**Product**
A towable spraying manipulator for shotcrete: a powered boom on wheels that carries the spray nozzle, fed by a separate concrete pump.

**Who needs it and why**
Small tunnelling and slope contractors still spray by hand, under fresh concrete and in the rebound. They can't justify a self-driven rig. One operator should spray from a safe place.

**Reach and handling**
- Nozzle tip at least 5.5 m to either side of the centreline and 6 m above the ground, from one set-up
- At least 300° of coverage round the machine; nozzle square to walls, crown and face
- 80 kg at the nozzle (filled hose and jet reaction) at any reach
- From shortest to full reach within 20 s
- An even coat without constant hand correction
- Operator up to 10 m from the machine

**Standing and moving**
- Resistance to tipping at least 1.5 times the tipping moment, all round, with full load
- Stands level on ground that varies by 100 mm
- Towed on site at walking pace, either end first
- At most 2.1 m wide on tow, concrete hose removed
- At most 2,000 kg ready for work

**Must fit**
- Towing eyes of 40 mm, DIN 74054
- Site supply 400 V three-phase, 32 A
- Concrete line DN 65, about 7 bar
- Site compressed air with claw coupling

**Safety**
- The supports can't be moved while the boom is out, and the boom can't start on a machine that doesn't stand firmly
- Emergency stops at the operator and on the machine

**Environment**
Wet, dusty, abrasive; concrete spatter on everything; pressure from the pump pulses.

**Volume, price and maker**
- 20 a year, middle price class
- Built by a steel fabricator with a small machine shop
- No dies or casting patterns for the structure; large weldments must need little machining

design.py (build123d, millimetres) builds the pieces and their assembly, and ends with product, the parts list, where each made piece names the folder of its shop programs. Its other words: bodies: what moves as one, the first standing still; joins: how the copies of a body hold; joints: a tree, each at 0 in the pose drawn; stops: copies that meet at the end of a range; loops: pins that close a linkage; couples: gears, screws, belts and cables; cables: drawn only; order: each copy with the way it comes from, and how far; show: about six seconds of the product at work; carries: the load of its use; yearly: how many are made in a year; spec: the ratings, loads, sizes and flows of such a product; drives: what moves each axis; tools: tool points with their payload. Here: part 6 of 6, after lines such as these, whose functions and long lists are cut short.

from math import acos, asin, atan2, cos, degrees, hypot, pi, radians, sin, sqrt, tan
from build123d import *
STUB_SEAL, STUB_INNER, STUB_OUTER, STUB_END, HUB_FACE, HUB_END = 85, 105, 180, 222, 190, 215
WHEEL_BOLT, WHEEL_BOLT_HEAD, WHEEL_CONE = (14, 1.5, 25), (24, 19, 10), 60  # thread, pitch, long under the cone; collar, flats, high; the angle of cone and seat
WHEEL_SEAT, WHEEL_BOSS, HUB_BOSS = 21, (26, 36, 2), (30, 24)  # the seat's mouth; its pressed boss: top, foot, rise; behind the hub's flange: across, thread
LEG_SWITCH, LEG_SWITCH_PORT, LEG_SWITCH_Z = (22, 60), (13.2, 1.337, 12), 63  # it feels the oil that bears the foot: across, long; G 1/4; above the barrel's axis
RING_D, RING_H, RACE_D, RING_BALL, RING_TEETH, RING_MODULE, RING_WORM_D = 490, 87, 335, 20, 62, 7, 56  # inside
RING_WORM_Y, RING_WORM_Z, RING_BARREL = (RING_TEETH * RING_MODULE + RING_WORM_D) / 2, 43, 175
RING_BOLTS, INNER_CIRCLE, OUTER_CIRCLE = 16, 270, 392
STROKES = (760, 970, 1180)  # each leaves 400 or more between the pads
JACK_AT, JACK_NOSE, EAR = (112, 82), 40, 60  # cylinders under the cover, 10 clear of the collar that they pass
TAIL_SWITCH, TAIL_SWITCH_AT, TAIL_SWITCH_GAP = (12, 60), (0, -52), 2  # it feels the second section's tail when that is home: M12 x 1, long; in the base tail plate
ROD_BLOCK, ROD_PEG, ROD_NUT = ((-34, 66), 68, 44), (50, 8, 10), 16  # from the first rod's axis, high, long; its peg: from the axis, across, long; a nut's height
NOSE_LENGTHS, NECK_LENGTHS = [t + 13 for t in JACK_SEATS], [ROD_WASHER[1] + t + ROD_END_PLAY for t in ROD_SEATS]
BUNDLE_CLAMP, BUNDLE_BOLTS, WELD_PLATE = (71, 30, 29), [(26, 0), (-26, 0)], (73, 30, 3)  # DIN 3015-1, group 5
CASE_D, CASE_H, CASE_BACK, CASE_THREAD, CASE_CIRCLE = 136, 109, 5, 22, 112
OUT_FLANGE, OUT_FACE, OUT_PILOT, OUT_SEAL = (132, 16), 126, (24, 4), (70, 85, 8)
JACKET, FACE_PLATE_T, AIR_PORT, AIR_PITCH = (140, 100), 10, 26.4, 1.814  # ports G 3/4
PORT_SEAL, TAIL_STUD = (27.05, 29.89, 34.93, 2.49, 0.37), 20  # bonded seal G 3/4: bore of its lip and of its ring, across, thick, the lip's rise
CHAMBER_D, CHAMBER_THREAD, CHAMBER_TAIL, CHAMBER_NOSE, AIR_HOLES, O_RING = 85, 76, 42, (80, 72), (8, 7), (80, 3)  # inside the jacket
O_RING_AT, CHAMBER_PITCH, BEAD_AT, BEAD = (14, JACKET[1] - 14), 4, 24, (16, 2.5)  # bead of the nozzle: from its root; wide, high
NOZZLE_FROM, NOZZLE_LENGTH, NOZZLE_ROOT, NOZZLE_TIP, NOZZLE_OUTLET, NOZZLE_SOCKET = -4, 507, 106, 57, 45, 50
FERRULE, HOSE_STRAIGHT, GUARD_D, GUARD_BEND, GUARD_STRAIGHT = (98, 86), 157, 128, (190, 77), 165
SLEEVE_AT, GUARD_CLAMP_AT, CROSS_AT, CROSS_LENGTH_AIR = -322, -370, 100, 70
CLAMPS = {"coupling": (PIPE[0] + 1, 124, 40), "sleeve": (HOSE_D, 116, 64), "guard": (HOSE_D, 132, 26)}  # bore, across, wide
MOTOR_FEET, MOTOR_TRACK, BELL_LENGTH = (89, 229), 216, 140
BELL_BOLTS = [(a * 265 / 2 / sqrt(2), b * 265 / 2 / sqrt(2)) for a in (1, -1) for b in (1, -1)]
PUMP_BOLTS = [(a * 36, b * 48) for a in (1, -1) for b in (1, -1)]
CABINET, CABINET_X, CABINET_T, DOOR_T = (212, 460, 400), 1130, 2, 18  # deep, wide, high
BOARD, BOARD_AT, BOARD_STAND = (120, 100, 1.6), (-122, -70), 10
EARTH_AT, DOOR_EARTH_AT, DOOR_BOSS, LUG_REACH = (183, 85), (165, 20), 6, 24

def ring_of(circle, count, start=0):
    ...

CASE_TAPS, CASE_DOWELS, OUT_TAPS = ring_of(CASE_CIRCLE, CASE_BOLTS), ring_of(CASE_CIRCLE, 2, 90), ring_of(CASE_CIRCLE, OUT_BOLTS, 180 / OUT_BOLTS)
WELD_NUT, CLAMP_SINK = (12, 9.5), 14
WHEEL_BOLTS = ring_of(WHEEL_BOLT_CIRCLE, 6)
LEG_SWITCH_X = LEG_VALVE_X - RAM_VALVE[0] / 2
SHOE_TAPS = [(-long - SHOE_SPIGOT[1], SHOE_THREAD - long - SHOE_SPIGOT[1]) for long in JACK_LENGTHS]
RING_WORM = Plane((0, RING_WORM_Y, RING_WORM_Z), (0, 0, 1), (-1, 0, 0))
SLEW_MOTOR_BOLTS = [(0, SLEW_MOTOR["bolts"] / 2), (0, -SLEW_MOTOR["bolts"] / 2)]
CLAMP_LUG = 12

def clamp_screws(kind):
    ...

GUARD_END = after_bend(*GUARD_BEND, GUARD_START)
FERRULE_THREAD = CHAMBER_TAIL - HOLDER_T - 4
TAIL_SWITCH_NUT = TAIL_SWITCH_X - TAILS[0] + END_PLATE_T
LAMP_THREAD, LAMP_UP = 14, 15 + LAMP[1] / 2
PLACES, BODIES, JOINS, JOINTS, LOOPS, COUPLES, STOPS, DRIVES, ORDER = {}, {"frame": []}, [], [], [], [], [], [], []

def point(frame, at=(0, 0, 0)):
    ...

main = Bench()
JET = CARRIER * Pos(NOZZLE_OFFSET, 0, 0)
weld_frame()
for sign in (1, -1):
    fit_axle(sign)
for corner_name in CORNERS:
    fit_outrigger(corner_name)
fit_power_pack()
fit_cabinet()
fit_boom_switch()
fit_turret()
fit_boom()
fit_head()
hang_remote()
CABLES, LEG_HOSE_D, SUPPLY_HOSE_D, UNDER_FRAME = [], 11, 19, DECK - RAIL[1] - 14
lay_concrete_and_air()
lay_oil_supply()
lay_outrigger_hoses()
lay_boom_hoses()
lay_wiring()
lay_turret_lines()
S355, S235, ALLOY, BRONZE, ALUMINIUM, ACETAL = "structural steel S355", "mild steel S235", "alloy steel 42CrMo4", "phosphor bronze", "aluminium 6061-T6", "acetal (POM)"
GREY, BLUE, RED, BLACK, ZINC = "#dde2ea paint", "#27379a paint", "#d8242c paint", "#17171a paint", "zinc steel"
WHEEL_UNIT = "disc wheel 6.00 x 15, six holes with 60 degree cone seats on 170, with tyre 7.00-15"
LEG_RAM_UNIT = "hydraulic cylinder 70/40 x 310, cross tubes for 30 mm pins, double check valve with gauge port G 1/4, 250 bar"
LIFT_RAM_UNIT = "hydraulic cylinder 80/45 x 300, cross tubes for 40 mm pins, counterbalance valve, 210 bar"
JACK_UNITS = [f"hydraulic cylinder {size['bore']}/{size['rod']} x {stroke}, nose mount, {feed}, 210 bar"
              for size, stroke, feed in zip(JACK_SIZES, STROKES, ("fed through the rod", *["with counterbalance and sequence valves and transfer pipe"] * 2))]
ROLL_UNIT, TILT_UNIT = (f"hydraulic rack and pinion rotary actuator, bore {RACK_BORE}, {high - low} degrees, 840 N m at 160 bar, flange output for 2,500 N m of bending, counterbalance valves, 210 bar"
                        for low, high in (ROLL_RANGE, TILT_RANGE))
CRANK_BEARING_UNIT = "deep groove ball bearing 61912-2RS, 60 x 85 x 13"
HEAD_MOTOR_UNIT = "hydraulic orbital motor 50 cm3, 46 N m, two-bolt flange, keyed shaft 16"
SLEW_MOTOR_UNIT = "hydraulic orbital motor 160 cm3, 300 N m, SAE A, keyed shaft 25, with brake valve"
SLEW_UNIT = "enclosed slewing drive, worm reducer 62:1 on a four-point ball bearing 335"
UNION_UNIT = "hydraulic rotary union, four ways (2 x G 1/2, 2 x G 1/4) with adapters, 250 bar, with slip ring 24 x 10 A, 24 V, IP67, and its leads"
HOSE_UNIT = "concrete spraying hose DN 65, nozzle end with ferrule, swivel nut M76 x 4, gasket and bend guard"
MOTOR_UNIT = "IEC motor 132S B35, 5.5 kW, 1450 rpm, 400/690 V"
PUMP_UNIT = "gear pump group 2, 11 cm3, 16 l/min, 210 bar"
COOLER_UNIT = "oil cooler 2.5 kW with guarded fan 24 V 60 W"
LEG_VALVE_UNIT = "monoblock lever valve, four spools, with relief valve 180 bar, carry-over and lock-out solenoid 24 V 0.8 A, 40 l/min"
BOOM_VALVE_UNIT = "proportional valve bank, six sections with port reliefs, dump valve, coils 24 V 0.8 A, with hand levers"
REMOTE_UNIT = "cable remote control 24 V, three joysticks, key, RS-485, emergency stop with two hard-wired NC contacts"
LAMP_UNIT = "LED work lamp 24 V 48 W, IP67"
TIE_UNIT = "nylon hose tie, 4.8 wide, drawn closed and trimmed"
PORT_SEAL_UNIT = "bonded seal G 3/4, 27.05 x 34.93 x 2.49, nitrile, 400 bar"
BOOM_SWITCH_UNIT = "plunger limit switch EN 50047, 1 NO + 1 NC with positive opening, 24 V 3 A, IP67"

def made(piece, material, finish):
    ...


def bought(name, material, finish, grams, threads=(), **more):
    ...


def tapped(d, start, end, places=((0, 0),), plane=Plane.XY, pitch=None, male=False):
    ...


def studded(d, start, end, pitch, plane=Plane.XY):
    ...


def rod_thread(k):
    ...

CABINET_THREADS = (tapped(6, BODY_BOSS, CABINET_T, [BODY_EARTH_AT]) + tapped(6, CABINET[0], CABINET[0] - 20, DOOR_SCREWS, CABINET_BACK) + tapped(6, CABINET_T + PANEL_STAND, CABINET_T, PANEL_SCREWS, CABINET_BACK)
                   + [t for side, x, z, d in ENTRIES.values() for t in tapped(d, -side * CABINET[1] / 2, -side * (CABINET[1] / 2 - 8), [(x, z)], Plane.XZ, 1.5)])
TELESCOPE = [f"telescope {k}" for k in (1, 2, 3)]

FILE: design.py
product = {
    "name": "Towable shotcrete spraying manipulator",
    "yearly": 20,
    "pieces": {
        "Side rail": made("Side rail", S355, GREY),
        "Cross member": made("Cross member", S355, GREY),
        "Tank member": made("Tank member", S355, GREY),
        "Ballast slab": made("Ballast slab", S235, GREY),
        "Spine": made("Spine", S355, GREY),
        "Nose beam": made("Nose beam", S355, GREY),
        "Tow plate": made("Tow plate", S355, GREY),
        "Leg bracket": made("Leg bracket", S355, GREY),
        "Bracket web": made("Bracket web", S355, GREY),
        "Lashing lug": made("Lashing lug", S355, GREY),
        "Axle seat": made("Axle seat", S355, GREY),
        "Pedestal flange": made("Pedestal flange", S355, GREY),
        "Pedestal tube": made("Pedestal tube", S355, GREY),
        "Pedestal plate": made("Pedestal plate", S355, GREY),
        "Slew stop": made("Slew stop", S355, GREY),
        "Rest post": made("Rest post", S355, GREY),
        "Boom rest": made("Boom rest", S355, GREY),
        "Motor rail": made("Motor rail", S355, GREY),
        "Cabinet stand": made("Cabinet stand", S355, GREY),
        "Thread bush": made("Thread bush", S355, GREY),
        "Valve shelf": made("Valve shelf", S355, GREY),
        "Remote holder": made("Remote holder", S355, GREY),
        "Towing eye": bought("flanged towing eye DIN 74054, 40", "steel", RED, 4200),
        "Screw M12x30": {"bought": "ISO4762 M12x30"},
        "Axle beam": made("Axle beam", S355, GREY),
        "Axle end plate": made("Axle end plate", S355, GREY),
        "Stub axle": made("Stub axle", S355, GREY),
        "Axle plate": made("Axle plate", S355, GREY),
        "Bolt M12x30": {"bought": "ISO4017 M12x30"},
        "Hub": bought("trailer hub, six M14 x 1.5 on 170, for bearings 30208 and 30206", "ductile iron", BLACK, 6200, tapped(WHEEL_BOLT[0], HUB_FACE, HUB_FACE - HUB_BOSS[1], WHEEL_BOLTS, pitch=WHEEL_BOLT[1])),
        "Bearing 30208 cup": bought("taper roller bearing 30208, 40 x 80 x 19.75", "bearing steel 100Cr6", "ground steel", 139),
        "Bearing 30208 cone": bought("taper roller bearing 30208, 40 x 80 x 19.75", "bearing steel 100Cr6", "ground steel", 281),
        "Hub seal": bought("rotary shaft seal 50 x 80 x 8, type A, nbr", "rubber NBR", "black rubber", 40),
        "Bearing 30206 cup": bought("taper roller bearing 30206, 30 x 62 x 17.25", "bearing steel 100Cr6", "ground steel", 75),
        "Bearing 30206 cone": bought("taper roller bearing 30206, 30 x 62 x 17.25", "bearing steel 100Cr6", "ground steel", 155),
        "Hub washer": {"bought": "ISO7089 M24"},
        "Hub nut": bought("self-locking axle nut M24 x 1.5", "steel", ZINC, 70, tapped(24, 0, 12, pitch=1.5)),
        "Hub cap": bought("hub cap 62", "steel", BLACK, 110),
        "Wheel rim": bought(WHEEL_UNIT, "steel", BLACK, 12500),
        "Tyre": bought(WHEEL_UNIT, "rubber NR", "black rubber", 16000),
        "Wheel bolt": bought("wheel bolt M14 x 1.5 x 25, 60 degree cone seat, 19 across flats, class 10.9, black zinc flake", "steel", "blackened steel", 75, studded(WHEEL_BOLT[0], -WHEEL_BOLT[2], 0, WHEEL_BOLT[1])),
        "Leg tube": made("Leg tube", S355, GREY),
        "Leg boss": made("Leg boss", S355, GREY),
        "Leg plate": made("Leg plate", S355, GREY),
        "Leg slide": made("Leg slide", S355, GREY),
        "Leg block": bought("weld-on hose junction block, two lines G 1/4", "mild steel S235", GREY, 750),
        "Leg lug": made("Leg lug", S355, GREY),
        "Leg bush": made("Leg bush", BRONZE, "bronze"),
        "Grease nipple": bought("grease nipple M6, DIN 71412 A, straight", "zinc steel", ZINC, 3, studded(6, -5.5, 0, 1)),
        "Leg pin": made("Leg pin", ALLOY, ZINC),
        "Shims 30": bought("pack of shim rings 30 x 42, steel, DIN 988", "steel", "steel", 16),
        "Circlip 30": bought("shaft circlip DIN 471 30 x 1.5, groove 28.6 x 1.6", "spring steel", "blackened steel", 3, flexible=True),
        "Leg barrel": bought(LEG_RAM_UNIT, "steel", GREY, 8600, tapped(LEG_SWITCH_PORT[0], LEG_SWITCH_X, LEG_SWITCH_X + LEG_SWITCH_PORT[2] + 2, [(0, LEG_SWITCH_Z)], Plane.YZ, LEG_SWITCH_PORT[1])),
        "Leg rod": bought(LEG_RAM_UNIT, "steel, hard chromed", "chrome", 6400),
        "Leg switch": bought("pressure window switch G 1/4 with seal, closed from 25 to 150 bar, proof 400 bar, 24 V, IP67", "stainless steel 304", "stainless steel", 90, studded(LEG_SWITCH_PORT[0], -LEG_SWITCH_PORT[2], 0, LEG_SWITCH_PORT[1])),
        "Foot plate": made("Foot plate", S355, GREY),
        "Foot lug": made("Foot lug", S355, GREY),
        "Foot pin": made("Foot pin", ALLOY, ZINC),
        "Shims 25": bought("pack of shim rings 25 x 35, steel, DIN 988", "steel", "steel", 11),
        "Circlip 25": bought("shaft circlip DIN 471 25 x 1.2, groove 23.9 x 1.3", "spring steel", "blackened steel", 2, flexible=True),
        "Tank shell": made("Tank shell", S235, GREY),
        "Tank baffle": made("Tank baffle", S235, "steel"),
        "Tank end": made("Tank end", S235, GREY),
        "Tank rear end": made("Tank rear end", S235, GREY),
        "Tank boss": made("Tank boss", S235, GREY),
        "Tank rim": made("Tank rim", S235, GREY),
        "Tank gasket": made("Tank gasket", "rubber NBR", "black rubber"),
        "Tank lid": made("Tank lid", S235, GREY),
        "Tank skid": made("Tank skid", S235, GREY),
        "Bolt M8x16": {"bought": "ISO4017 M8x16"},
        "Air tail": bought("swaged hose tail G 3/4 with long stud, DN 19", "steel", ZINC, 420, studded(AIR_PORT, -TAIL_STUD, 0, AIR_PITCH)),
        "Port seal": bought(PORT_SEAL_UNIT, "zinc steel", ZINC, 5),
        "Port seal lip": bought(PORT_SEAL_UNIT, "rubber NBR", "black rubber", 0.4),
        "Drain plug": bought("screw plug G 3/4 with seal", "steel", ZINC, 120, studded(AIR_PORT, -13, 0, AIR_PITCH)),
        "Sight glass": bought("oil sight glass G 3/4 with seal", "aluminium", "aluminium", 30, studded(AIR_PORT, -13, 0, AIR_PITCH)),
        "Strainer": bought("suction strainer G 3/4, 125 micron, 25 l/min", "stainless steel 304", "stainless steel", 150, studded(AIR_PORT, -13, 0, AIR_PITCH)),
        "Cooler shroud": bought(COOLER_UNIT, "steel", "#74879a paint", 3200),
        "Cooler core": bought(COOLER_UNIT, "aluminium", BLACK, 4200),
        "Cooler fan": bought(COOLER_UNIT, "PA6-GF30", "black plastic", 1400),
        "Cooler elbow": bought(COOLER_UNIT, "steel", ZINC, 330),
        "Cooler tail": bought(COOLER_UNIT, "steel", ZINC, 300),
        "Screw M8x12": {"bought": "ISO4762 M8x12"},
        "Return filter": bought("tank-top return filter, 10 micron, 40 l/min, with clogging indicator", "aluminium", "aluminium", 1100),
        "Screw M8x20": {"bought": "ISO4762 M8x20"},
        "Filler": bought("filler breather M24 x 1.5", "PA6", "black plastic", 90, studded(24, -14, 0, 1.5)),
        "Level switch": bought("oil level and temperature switch 24 V, M24 x 1.5", "brass", "brass", 220, studded(24, -12, 0, 1.5)),
        "Pump motor": bought(MOTOR_UNIT, "aluminium", "#6f7f8f paint", 31000, tapped(12, 0, -12, BELL_BOLTS)),
        "Pump motor rotor": bought(MOTOR_UNIT, "steel C45", "steel", 13000),
        "Coupling": bought("keyed jaw coupling, 38 to 18", "aluminium", "aluminium", 800),
        "Bell housing": bought("bell housing, flange 300 to pump group 2", "aluminium", "aluminium", 3200, tapped(8, BELL_LENGTH, BELL_LENGTH - 14, PUMP_BOLTS)),
        "Screw M12x25": {"bought": "ISO4762 M12x25"},
        "Gear pump": bought(PUMP_UNIT, "aluminium", "aluminium", 3000),
        "Pump shaft": bought(PUMP_UNIT, "steel", "steel", 600),
        "Screw M8x30": {"bought": "ISO4762 M8x30"},
        "Screw M10x30": {"bought": "ISO4762 M10x30"},
        "Leg valve": bought(LEG_VALVE_UNIT, "cast iron", "#8a8f96 paint", 7000),
        "Lever knob": bought(LEG_VALVE_UNIT, "PA6", "black plastic", 10),
        "Screw M8x16": {"bought": "ISO4762 M8x16"},
        "Line filter": bought("pressure filter 10 micron, 250 bar, with gauge and two hose unions G 3/8", "steel", BLACK, 3800),
        "Cabinet": bought("steel enclosure 460 x 400 x 212, IP65, with foot lugs and threaded entries", "steel", GREY, 9000, CABINET_THREADS),
        "Gland M25": bought("cable gland M25 x 1.5, for 9 to 17, IP68", "PA6", "grey plastic", 25, studded(25, -8, 0, 1.5)),
        "Gland M20": bought("cable gland M20 x 1.5, for 7 to 13, IP68", "PA6", "grey plastic", 16, studded(20, -8, 0, 1.5)),
        "Gland M16": bought("cable gland M16 x 1.5, for 4.5 to 10, IP68", "PA6", "grey plastic", 10, studded(16, -8, 0, 1.5)),
        "Gland M12": bought("cable gland M12 x 1.5, for 3.5 to 7, IP68", "PA6", "grey plastic", 6, studded(12, -8, 0, 1.5)),
        "Remote socket": bought("heavy-duty connector, 10 poles, socket and keyed plug, M25", "aluminium", "#8a8f96 paint", 420, studded(25, -8, 0, 1.5)),
        "Mounting panel": made("Mounting panel", "aluminium 5052-H32", "aluminium"),
        "DIN rail": bought("top-hat rail EN 60715, 35 x 7.5", "steel", ZINC, 110),
        "Short rail": bought("top-hat rail EN 60715, 35 x 7.5, 240 long", "steel", ZINC, 78),
        "Motor breaker": bought("motor protection breaker 400 V, 9 to 14 A", "PA6 V0", "grey plastic", 320),
        "Contactor": bought("contactor 400 V 18 A, coil 24 V, with auxiliary contacts", "PA6 V0", "grey plastic", 480),
        "Phase monitor": bought("phase sequence monitor 400 V", "PA6 V0", "white plastic", 130),
        "Power supply": bought("rail power supply 400 V to 24 V 20 A, 480 W", "PA6 V0", "aluminium", 1000),
        "Safety relay": bought("two-channel safety relay 24 V with monitored reset, contacts 8 A", "PA6 V0", "yellow plastic", 200),
        "Leg relay": bought("force-guided rail relay, coil 24 V, contacts 10 A", "PA6 V0", "grey plastic", 90),
        "Terminal block": bought("rail terminal blocks 1.5 mm2, 34 ways of 4.2, with bridges and end stops", "PA6 V0", "grey plastic", 260),
        "Fuse block": bought("rail fuse terminals, five ways of 8.2, for fuses 5 x 20, 24 V", "PA6 V0", "black plastic", 100),

        "Mains terminals": bought("rail terminal blocks 10 mm2, 400 V, five ways with earth, partitions and warning cover", "PA6 V0", "yellow plastic", 150),
        "Screw M4x6": {"bought": "ISO4762 M4x6"},
        "Earth stud": bought("earth stud M6 with toothed lock washer, two ring lugs and nut", "brass", "brass", 22, studded(6, -6, 0, 1)),
        "Standoff": bought("hexagon standoff M3 x 10, male and female", "brass", "brass", 2, studded(3, -5, 0, 0.5) + tapped(3, BOARD_STAND, BOARD_STAND - 7)),
        "Driver board": made("Driver board", "FR4", "green"),
        "Screw M3x6": {"bought": "ISO4762 M3x6"},
        "Screw M6x16": {"bought": "ISO4762 M6x16"},
        "Cabinet door": bought("screwed door with gasket for enclosure 460 x 400", "steel", GREY, 3200, tapped(6, DOOR_BOSS, DOOR_T - CABINET_T, [DOOR_EARTH_AT])),
        "Stop button": bought("emergency stop button 22 mm, two NC contacts", "PA6", "red plastic", 70, studded(22, -14, 0, 1.5)),
        "Panel nut": bought("hex lock nut M22x1.5", "brass", "nickel", 6, tapped(22, 0, 4, pitch=1.5)),
        "Isolator": bought("door isolator switch, three poles, 400 V 32 A", "PA6", "red plastic", 190, studded(22, -14, 0, 1.5)),
        "Start button": bought("start button 22 mm, momentary, 1 NO, 24 V", "PA6", "green plastic", 40, studded(22, -14, 0, 1.5)),
        "Off button": bought("off button 22 mm, momentary, 2 NC, 24 V", "PA6", "black plastic", 45, studded(22, -14, 0, 1.5)),
        "Key switch": bought("key selector switch 22 mm, two positions, 1 NO + 1 NC", "PA6", "dark grey plastic", 70, studded(22, -14, 0, 1.5)),
        "Screw M6x30": {"bought": "ISO4762 M6x30"},
        "Boom switch": bought(BOOM_SWITCH_UNIT, "zinc", GREY, 150),
        "Switch plunger": bought(BOOM_SWITCH_UNIT, "stainless steel 304", "stainless steel", 18),
        "Screw M4x30": {"bought": "ISO4762 M4x30"},
        "Slew ring": bought(SLEW_UNIT, "alloy steel 42CrMo4", "#7d8a7f paint", 29000, tapped(16, RING_H, RING_H - 32, ring_of(OUTER_CIRCLE, RING_BOLTS))),
        "Slew worm": bought(SLEW_UNIT, "steel", "ground steel", 3300),
        "Slew housing": bought(SLEW_UNIT, "ductile iron", "#7d8a7f paint", 42000, tapped(12, RING_BARREL, RING_BARREL - 18, SLEW_MOTOR_BOLTS, RING_WORM)),
        "Slew balls": bought(SLEW_UNIT, "bearing steel 100Cr6", "ground steel", 1400),
        "Slew seal": bought(SLEW_UNIT, "rubber NBR", "black rubber", 130),
        "Slew worm cup": bought(SLEW_UNIT, "bearing steel 100Cr6", "ground steel", 75),
        "Slew worm cone": bought(SLEW_UNIT, "bearing steel 100Cr6", "ground steel", 155),
        "Screw M16x80": {"bought": "ISO4762 M16x80"},
        "Slew motor": bought(SLEW_MOTOR_UNIT, "cast iron", BLACK, 6600),
        "Slew motor shaft": bought(SLEW_MOTOR_UNIT, "steel", "steel", 1250),
        "Turret base": made("Turret base", S355, GREY),
        "Turret cheek": made("Turret cheek", S355, GREY),
        "Lift boss": made("Lift boss", S355, GREY),
        "Turret rib": made("Turret rib", S355, GREY),
        "Cheek rib": made("Cheek rib", S355, GREY),
        "Turret front wall": made("Turret front wall", S355, GREY),
        "Turret rear wall": made("Turret rear wall", S355, GREY),
        "Lamp bar": made("Lamp bar", S355, GREY),
        "Valve bar": made("Valve bar", S355, GREY),
        "Front grommet": bought("rubber grommet for a 90 mm hole in 10 mm plate", "rubber EPDM", "black rubber", 15),
        "Rear grommet": bought("rubber grommet for a 130 mm hole in 10 mm plate", "rubber EPDM", "black rubber", 22),
        "Screw M16x45": {"bought": "ISO4762 M16x45"},
        "Rotary union housing": bought(UNION_UNIT, "ductile iron", GREY, 11700),
        "Rotary union spindle": bought(UNION_UNIT, "steel", ZINC, 5450),
        "Boom valve": bought(BOOM_VALVE_UNIT, "cast iron", GREY, 21000),
        "Valve coils": bought(BOOM_VALVE_UNIT, "PA6-GF30", "black plastic", 2400),
        "Valve boot": bought(BOOM_VALVE_UNIT, "rubber NBR", "black rubber", 10),
        "Screw M8x100": {"bought": "ISO4762 M8x100"},
        "Lamp housing": bought(LAMP_UNIT, "aluminium", "#3c4449 paint", 1500, tapped(10, 0, LAMP_THREAD)),
        "Lamp lens": bought(LAMP_UNIT, "PC", "#c9d6dc plastic", 70),
        "Screw M10x16": {"bought": "ISO4762 M10x16"},
        "Tip shell": made("Tip shell", S355, GREY),
        "Head plate": made("Head plate", S355, GREY),
        "Tip tail pad": made("Tip tail pad", ACETAL, "white plastic"),
        "Roll case": bought(ROLL_UNIT, "ductile iron", GREY, 11200, tapped(10, 0, CASE_THREAD, CASE_TAPS)),
        "Roll output": bought(ROLL_UNIT, ALLOY, GREY, 3800, tapped(10, OUT_FACE, OUT_FACE - OUT_FLANGE[1], OUT_TAPS)),
        "Roll rack": bought(ROLL_UNIT, ALLOY, "ground steel", 3600),
        "Roll bearing cup": bought(ROLL_UNIT, "bearing steel 100Cr6", "ground steel", 120),
        "Roll bearing cone": bought(ROLL_UNIT, "bearing steel 100Cr6", "ground steel", 165),
        "Roll seal": bought(ROLL_UNIT, "rubber NBR", "black rubber", 20),
        "Dowel": {"bought": "ISO2338 12x20"},
        "Ring nut": bought("self-locking shaft nut KM8, M40 x 1.5", "steel", "blackened steel", 85, tapped(40, 0, 9, pitch=1.5)),
        "Screw M8x25": {"bought": "ISO4762 M8x25"},
        "Screw M6x20": {"bought": "ISO4762 M6x20"},
        "Head motor": bought(HEAD_MOTOR_UNIT, "cast iron", GREY, 2050),
        "Head motor shaft": bought(HEAD_MOTOR_UNIT, "steel", "steel", 330),
        "Screw M10x45": {"bought": "ISO4762 M10x45"},
        "Hose comb": made("Hose comb", ACETAL, "#b9bdc4 plastic"),
        "Comb washer": bought("large or penny washer ISO7093 M6, 18 x 1.6, zinc steel", "mild steel", ZINC, 3),
        "Screw M6x40": {"bought": "ISO4762 M6x40"},
        "Third shell": made("Third shell", S355, GREY),
        "Third collar": made("Third collar", S355, GREY),
        "Third tail pad": made("Third tail pad", ACETAL, "white plastic"),
        "Third mouth pad": made("Third mouth pad", ACETAL, "white plastic"),
        "Third scraper": made("Third scraper", ACETAL, "#b9bdc4 plastic"),
        "Third keeper": made("Third keeper", S355, GREY),
        "Screw M4x16": {"bought": "ISO4762 M4x16"},
        "Second shell": made("Second shell", S355, GREY),
        "Second collar": made("Second collar", S355, GREY),
        "Hose hanger": made("Hose hanger", S355, GREY),
        "Short hanger": made("Short hanger", S355, GREY),
        "Weld plate": bought("weld plate DIN 3015-1, group 5, two M6", "mild steel S235", GREY, 55, tapped(6, WELD_NUT[1], 0, BUNDLE_BOLTS)),
        "Second tail plate": made("Second tail plate", S355, GREY),
        "Second tail pad": made("Second tail pad", ACETAL, "white plastic"),
        "First jack barrel": bought(JACK_UNITS[0], "steel", GREY, 6300, studded(JACK_NOSE, NOSE_LENGTHS[0], 0, 1.5)),
        "First jack rod": bought(JACK_UNITS[0], "steel, hard chromed", "chrome", 4900, rod_thread(0)),
        "Second mouth pad": made("Second mouth pad", ACETAL, "white plastic"),
        "Second scraper": made("Second scraper", ACETAL, "#b9bdc4 plastic"),
        "Second keeper": made("Second keeper", S355, GREY),
        "Base shell": made("Base shell", S355, GREY),
        "Base collar": made("Base collar", S355, GREY),
        "Base tail plate": made("Base tail plate", S355, GREY),
        "Cradle plate": made("Cradle plate", S355, GREY),
        "Far cradle plate": made("Far cradle plate", S355, GREY),
        "Cover bracket": made("Cover bracket", S355, GREY),
        "Rear saddle": made("Rear saddle", S355, GREY),
        "Front saddle": made("Front saddle", S355, GREY),
        "Trunnion bush": made("Trunnion bush", BRONZE, "bronze"),
        "Base mouth pad": made("Base mouth pad", ACETAL, "white plastic"),
        "Base scraper": made("Base scraper", ACETAL, "#b9bdc4 plastic"),
        "Base keeper": made("Base keeper", S355, GREY),
        "Second jack barrel": bought(JACK_UNITS[1], "steel", GREY, 7800, studded(JACK_NOSE, NOSE_LENGTHS[1], 0, 1.5) + tapped(8, *SHOE_TAPS[1])),
        "Second jack rod": bought(JACK_UNITS[1], "steel, hard chromed", "chrome", 5100, rod_thread(1)),
        "Third jack barrel": bought(JACK_UNITS[2], "steel", GREY, 8800, studded(JACK_NOSE, NOSE_LENGTHS[2], 0, 1.5) + tapped(8, *SHOE_TAPS[2])),
        "Third jack rod": bought(JACK_UNITS[2], "steel, hard chromed", "chrome", 6000, rod_thread(2)),
        "Rod block": bought("banjo valve block for a 24 mm stem, with seals, two counterbalance and one sequence cartridge, 2 x G 1/4, 210 bar", "steel", ZINC, 2300),
        "Stem nut": bought("self-locking nut M24 x 1.5, thin", "steel", ZINC, 70, tapped(24, 0, ROD_NUT - 4, pitch=1.5)),
        "Telescope switch": bought("inductive proximity switch M12 x 1, flush, range 4 mm, NO + NC, 24 V 1.2 A, IP68, with lock nut", "brass", "nickel", 35, studded(TAIL_SWITCH[0], 0, TAIL_SWITCH_NUT, 1)),
        "Rod sleeve": made("Rod sleeve", "steel C45", ZINC),
        "Push washer": made("Push washer", S355, ZINC),
        "Pull washer": made("Pull washer", S355, ZINC),
        "Rod nut": bought("self-locking nut M16 x 1.5, DIN 985", "steel", ZINC, 34, tapped(16, 0, ROD_NUT - 4, pitch=1.5)),
        "Jack seat": made("Jack seat", S355, GREY),
        "Jack shoe": made("Jack shoe", ACETAL, "white plastic"),
        "Shoe washer": {"bought": "ISO7089 M8"},
        "Shoe rail": made("Shoe rail", S355, GREY),
        "Bundle clamp": bought("hose clamp half DIN 3015-1, group 5, 40 mm", "PP", "black plastic", 25),
        "Screw M6x45": {"bought": "ISO4762 M6x45"},
        "Boom cover": made("Boom cover", S235, BLUE),
        "Button screw M6x12": {"bought": "ISO7380 M6x12"},
        "Lift barrel": bought(LIFT_RAM_UNIT, "steel", GREY, 10500),
        "Lift rod": bought(LIFT_RAM_UNIT, "steel, hard chromed", "chrome", 7400),
        "Lift foot pin": made("Lift foot pin", ALLOY, ZINC),
        "Shims 40": bought("pack of shim rings 40 x 50, steel, DIN 988", "steel", "steel", 17),
        "Circlip 40": bought("shaft circlip DIN 471 40 x 1.75, groove 37.5 x 1.85", "spring steel", "blackened steel", 6, flexible=True),
        "Trunnion pin": made("Trunnion pin", ALLOY, ZINC),
        "Screw M10x25": {"bought": "ISO4762 M10x25"},
        "Lift rod pin": made("Lift rod pin", ALLOY, ZINC),
        "Concrete pipe": made("Concrete pipe", S355, GREY),
        "Pipe collar": made("Pipe collar", S355, GREY),
        "Rear hose tail": bought("swaged tail of the concrete feed hose DN 65, 30 degrees", "steel", ZINC, 3700),
        "Coupling clamp back": bought("two-bolt concrete pipe coupling DN 65 with gasket, tapped half", "ductile iron", ZINC, 750, tapped(8, 1, CLAMP_LUG + 1, clamp_screws("coupling"), Plane.YZ)),
        "Coupling clamp front": bought("two-bolt concrete pipe coupling DN 65 with gasket, front half", "ductile iron", ZINC, 750),
        "Front hose tail": bought("swaged tail of the concrete boom hose DN 65, 30 degrees", "steel", BLUE, 3700),
        "Saddle cap": made("Saddle cap", S355, GREY),
        "Arm flange": made("Arm flange", S355, GREY),
        "Arm tube": made("Arm tube", S355, GREY),
        "Arm cap": made("Arm cap", S355, GREY),
        "Arm floor": made("Arm floor", S355, GREY),
        "Tilt case": bought(TILT_UNIT, "ductile iron", GREY, 10300, tapped(10, 0, CASE_THREAD, CASE_TAPS)),
        "Tilt output": bought(TILT_UNIT, ALLOY, GREY, 3800, tapped(10, OUT_FACE, OUT_FACE - OUT_FLANGE[1], OUT_TAPS)),
        "Tilt rack": bought(TILT_UNIT, ALLOY, "ground steel", 2850),
        "Tilt bearing cup": bought(TILT_UNIT, "bearing steel 100Cr6", "ground steel", 120),
        "Tilt bearing cone": bought(TILT_UNIT, "bearing steel 100Cr6", "ground steel", 165),
        "Tilt seal": bought(TILT_UNIT, "rubber NBR", "black rubber", 20),
        "Screw M10x35": {"bought": "ISO4762 M10x35"},
        "Holder plate": made("Holder plate", S355, GREY),
        "Holder spine": made("Holder spine", S355, GREY),
        "Pivot plate": made("Pivot plate", S355, GREY),
        "Pivot stud": made("Pivot stud", S355, GREY),
        "Carrier shaft": made("Carrier shaft", S355, GREY),
        "Carrier plate": made("Carrier plate", S355, GREY),
        "Joint yoke": bought("universal joint DIN 808, 25 x 50", "steel", "blackened steel", 480),
        "Joint cross": bought("universal joint DIN 808, 25 x 50", "steel", "ground steel", 120),
        "Spring pin": bought("slotted spring pin ISO 8752 8 x 50, heavy duty", "spring steel", "blackened steel", 12),
        "Wobble crank": made("Wobble crank", "steel C45", ZINC),
        "Ball race": bought("spherical plain bearing GE 15 ES-2RS", "bearing steel 100Cr6", "blackened steel", 14),
        "Ball ring": bought("spherical plain bearing GE 15 ES-2RS", "bearing steel 100Cr6", "ground steel", 13),
        "Crank bearing inner": bought(CRANK_BEARING_UNIT, "bearing steel 100Cr6", "ground steel", 105),
        "Crank bearing outer": bought(CRANK_BEARING_UNIT, "bearing steel 100Cr6", "ground steel", 95),
        "Wobble housing": made("Wobble housing", ALUMINIUM, GREY),
        "Mixing chamber": made("Mixing chamber", ALLOY, ZINC),
        "O-ring": {"bought": "ORING 80x3"},
        "Air jacket": made("Air jacket", ACETAL, "#efe27c plastic"),
        "Face plate": made("Face plate", S235, ZINC),
        "Screw M8x120": {"bought": "ISO4762 M8x120"},
        "Nozzle": made("Nozzle", "rubber NR", "#e81c2c rubber"),
        "Nozzle band": bought("T-bolt hose clamp 98-106, 19 wide", "stainless steel 304", "stainless steel", 95),
        "Hose ferrule": bought(HOSE_UNIT, "steel", BLUE, 730),
        "Hose nut": bought(HOSE_UNIT, "steel", BLUE, 950, tapped(CHAMBER_THREAD, 0, 2 - FERRULE_THREAD, pitch=CHAMBER_PITCH)),
        "Hose end": bought(HOSE_UNIT, "rubber NR", "black rubber", 2750),
        "Bend guard": bought(HOSE_UNIT, "TPU", "#2a3a96 plastic", 2100),
        "Sleeve clamp back": bought("two-bolt hose clamp 95, wide, with a boss, tapped half", "ductile iron", GREY, 950, tapped(8, 1, CLAMP_LUG + 1, clamp_screws("sleeve"), Plane.YZ)),
        "Sleeve clamp front": bought("two-bolt hose clamp 95, wide, with a boss, front half", "ductile iron", GREY, 950, tapped(12, CROSS_AT - 24, CLAMPS["sleeve"][1] / 2 - 2, plane=Plane.YZ)),
        "Guard clamp back": bought("two-bolt hose clamp 95, tapped half", "ductile iron", BLUE, 650, tapped(8, 1, CLAMP_LUG + 1, clamp_screws("guard"), Plane.YZ)),
        "Guard clamp front": bought("two-bolt hose clamp 95, front half", "ductile iron", BLUE, 650),
        "Air cross": bought("cross fitting G 3/4 with claw coupling and mounting stud", "cast iron", GREY, 750, studded(12, -40, -24, 1.75, Plane.YZ) + tapped(AIR_PORT, -CROSS_LENGTH_AIR / 2, CROSS_LENGTH_AIR / 2, plane=Plane.XZ, pitch=AIR_PITCH)),
        "Remote case": bought(REMOTE_UNIT, "PA6-GF30", "#f5a01e plastic", 1700),
        "Joystick": bought(REMOTE_UNIT, "rubber NBR", "black rubber", 90),
        "Remote stop": bought(REMOTE_UNIT, "PA6", "red plastic", 40),
        "Remote key": bought(REMOTE_UNIT, "PA6", "dark grey plastic", 40),
        "Bundle tie": bought(TIE_UNIT, "pa66", "natural white nylon", 1.45, flexible=True),
        "Pair tie": bought(TIE_UNIT, "pa66", "natural white nylon", 1.45, flexible=True),
    },
    "bodies": BODIES,
    "joins": JOINS,
    "joints": JOINTS,
    "loops": LOOPS,
    "couples": COUPLES,
    "stops": STOPS,
    "drives": DRIVES,
    "tools": [{"on": "Mixing chamber-1", "at": point(JET, (0, 0, NOZZLE_FROM)), "payload_kg": 80}],
    "carries": [{"on": ["Mixing chamber-1"], "newtons": 785}],
    # 400 V three-phase, 32 A: five-pole plug - trailing cable 5 x 4 mm2 - shrouded mains terminals - isolator - motor breaker 11 A. Earth: mains terminals - stud on the panel - stud in the door; mains terminals - stud in the cabinet - stud on the frame; the motor by its cable.
    #   Pump motor, 5.5 kW, 11 A (70 A starting): contactor 18 A, cable 4 x 2.5 mm2. The phase monitor and the 24 V supply hang behind the breaker.
    # 24 V, 20 A: rail power supply - fuse block - terminal block, of whose 34 ways the 24 V field cables take 26 and the supply 4.
    #   Cooler fan, 2.5 A: fuse 4 A, cable 2 x 1.5 mm2. Oil level and temperature switch: in the supply of the safety relay, fuse 2 A, cable 2 x 0.5 mm2.
    #   Stop circuit, two channels, 4 x 0.5 mm2: the NC contacts of the door's stop and off buttons and of the remote's stop lie in series on the safety relay's inputs, and pass no electronics.
    #   The relay closes only when the start button is pressed and let go while the contactor is open: a released stop, returning mains or cooled oil start nothing.
    #   Its first output feeds the contactor's coil through the phase monitor. Its second, fuse 2 A, feeds the key switch:
    #     on "legs" the lock-out solenoid of the leg valve, 0.8 A, cable 2 x 0.75 mm2, through the NO contacts of the boom switch and the telescope switch (4 x 0.5 mm2 each): the legs move only while the boom is stowed,
    #       in its rest and drawn in (the first stage comes home last), and the boom is dead;
    #     on "boom" the coil of the leg relay, through the four leg switches in series (3 x 0.34 mm2 each), and the leg levers are dead. Each closes while its foot bears 1.4 kN or more and its piston is off the end.
    #       The NC contacts of boom switch and telescope switch each bridge these four: the stowed boom starts only on four loaded feet, and then stays alive when its own moment lightens one.
    #   Driver board, fed by the leg relay, fuse 10 A: twelve valve coils and the dump valve, 0.8 A each and seven at a time, each on a MOSFET with its own fast fuse of 1.5 A; control cable 16 x 0.75 mm2 to the valve bank, two common cores with a fuse of 5 A each.
    #   Work lamp, 2 A: from the board, fuse 3 A, cable 2 x 1.5 mm2.
    #   Slip ring on the slewing axis, 24 rings of 10 A: the valve bank takes 16, the lamp 2, the telescope switch 4. Each of these cables ends on both sides of it.
    #   Remote, 8 x 0.5 mm2 to the side socket: 24 V and RS-485 go on to the board, the four cores of its stop to the stop circuit.
    # 5 V, 50 mA: the board's own regulator, for its controller and the line driver.
    # No joint has an encoder. Slew ends on its stop, every other axis at the end of a piston's stroke, against the port reliefs; the slewing worm and the holding valves are the brakes.
    # Oil, 16 l/min, 160 bar, relief 180: tank - pump - line filter - hose - leg valve - rotary union - boom valve - rotary union - return gallery of the leg valve - cooler - return filter. Without current the dump valve opens, and all drives stand.
    #   The union's other two ways lead from the boom valve down to the slew motor.
    "cables": CABLES,
    "order": ORDER,
    "show": [
        {"move": {"lift": 32, "slew": -30, "roll": 95, "wobble": 360}, "seconds": 1.2},
        {"move": {TELESCOPE[0]: STROKES[0], "tilt": -25, "wobble": 720}, "seconds": 0.7},
        {"move": {TELESCOPE[1]: STROKES[1], "roll": 60, "wobble": 1080}, "seconds": 0.7},
        {"move": {TELESCOPE[2]: 300, "slew": -80, "lift": 40, "roll": 130, "wobble": 1620}, "seconds": 1.4},
        {"move": {TELESCOPE[2]: 0, "tilt": -10, "wobble": 1800}, "seconds": 0.4},
        {"move": {TELESCOPE[1]: 0, "roll": 95, "wobble": 2160}, "seconds": 0.7},
        {"move": {TELESCOPE[0]: 0, "slew": 0, "lift": 0, "roll": 0, "tilt": 0, "wobble": 2520}, "seconds": 1.6},
    ],
    "spec": {"grams": 1530000, "volts": 400, "watts": 6000,  # the mass is an estimate, without oil and hoses
             "flows": [{"of": "concrete", "bar": 7, "in": point(JET * GUARD_END.location, (0, 0, GUARD_STRAIGHT - 5)), "out": point(JET, (0, 0, NOZZLE_FROM + NOZZLE_LENGTH - 5)), "bore": 40}]},
}
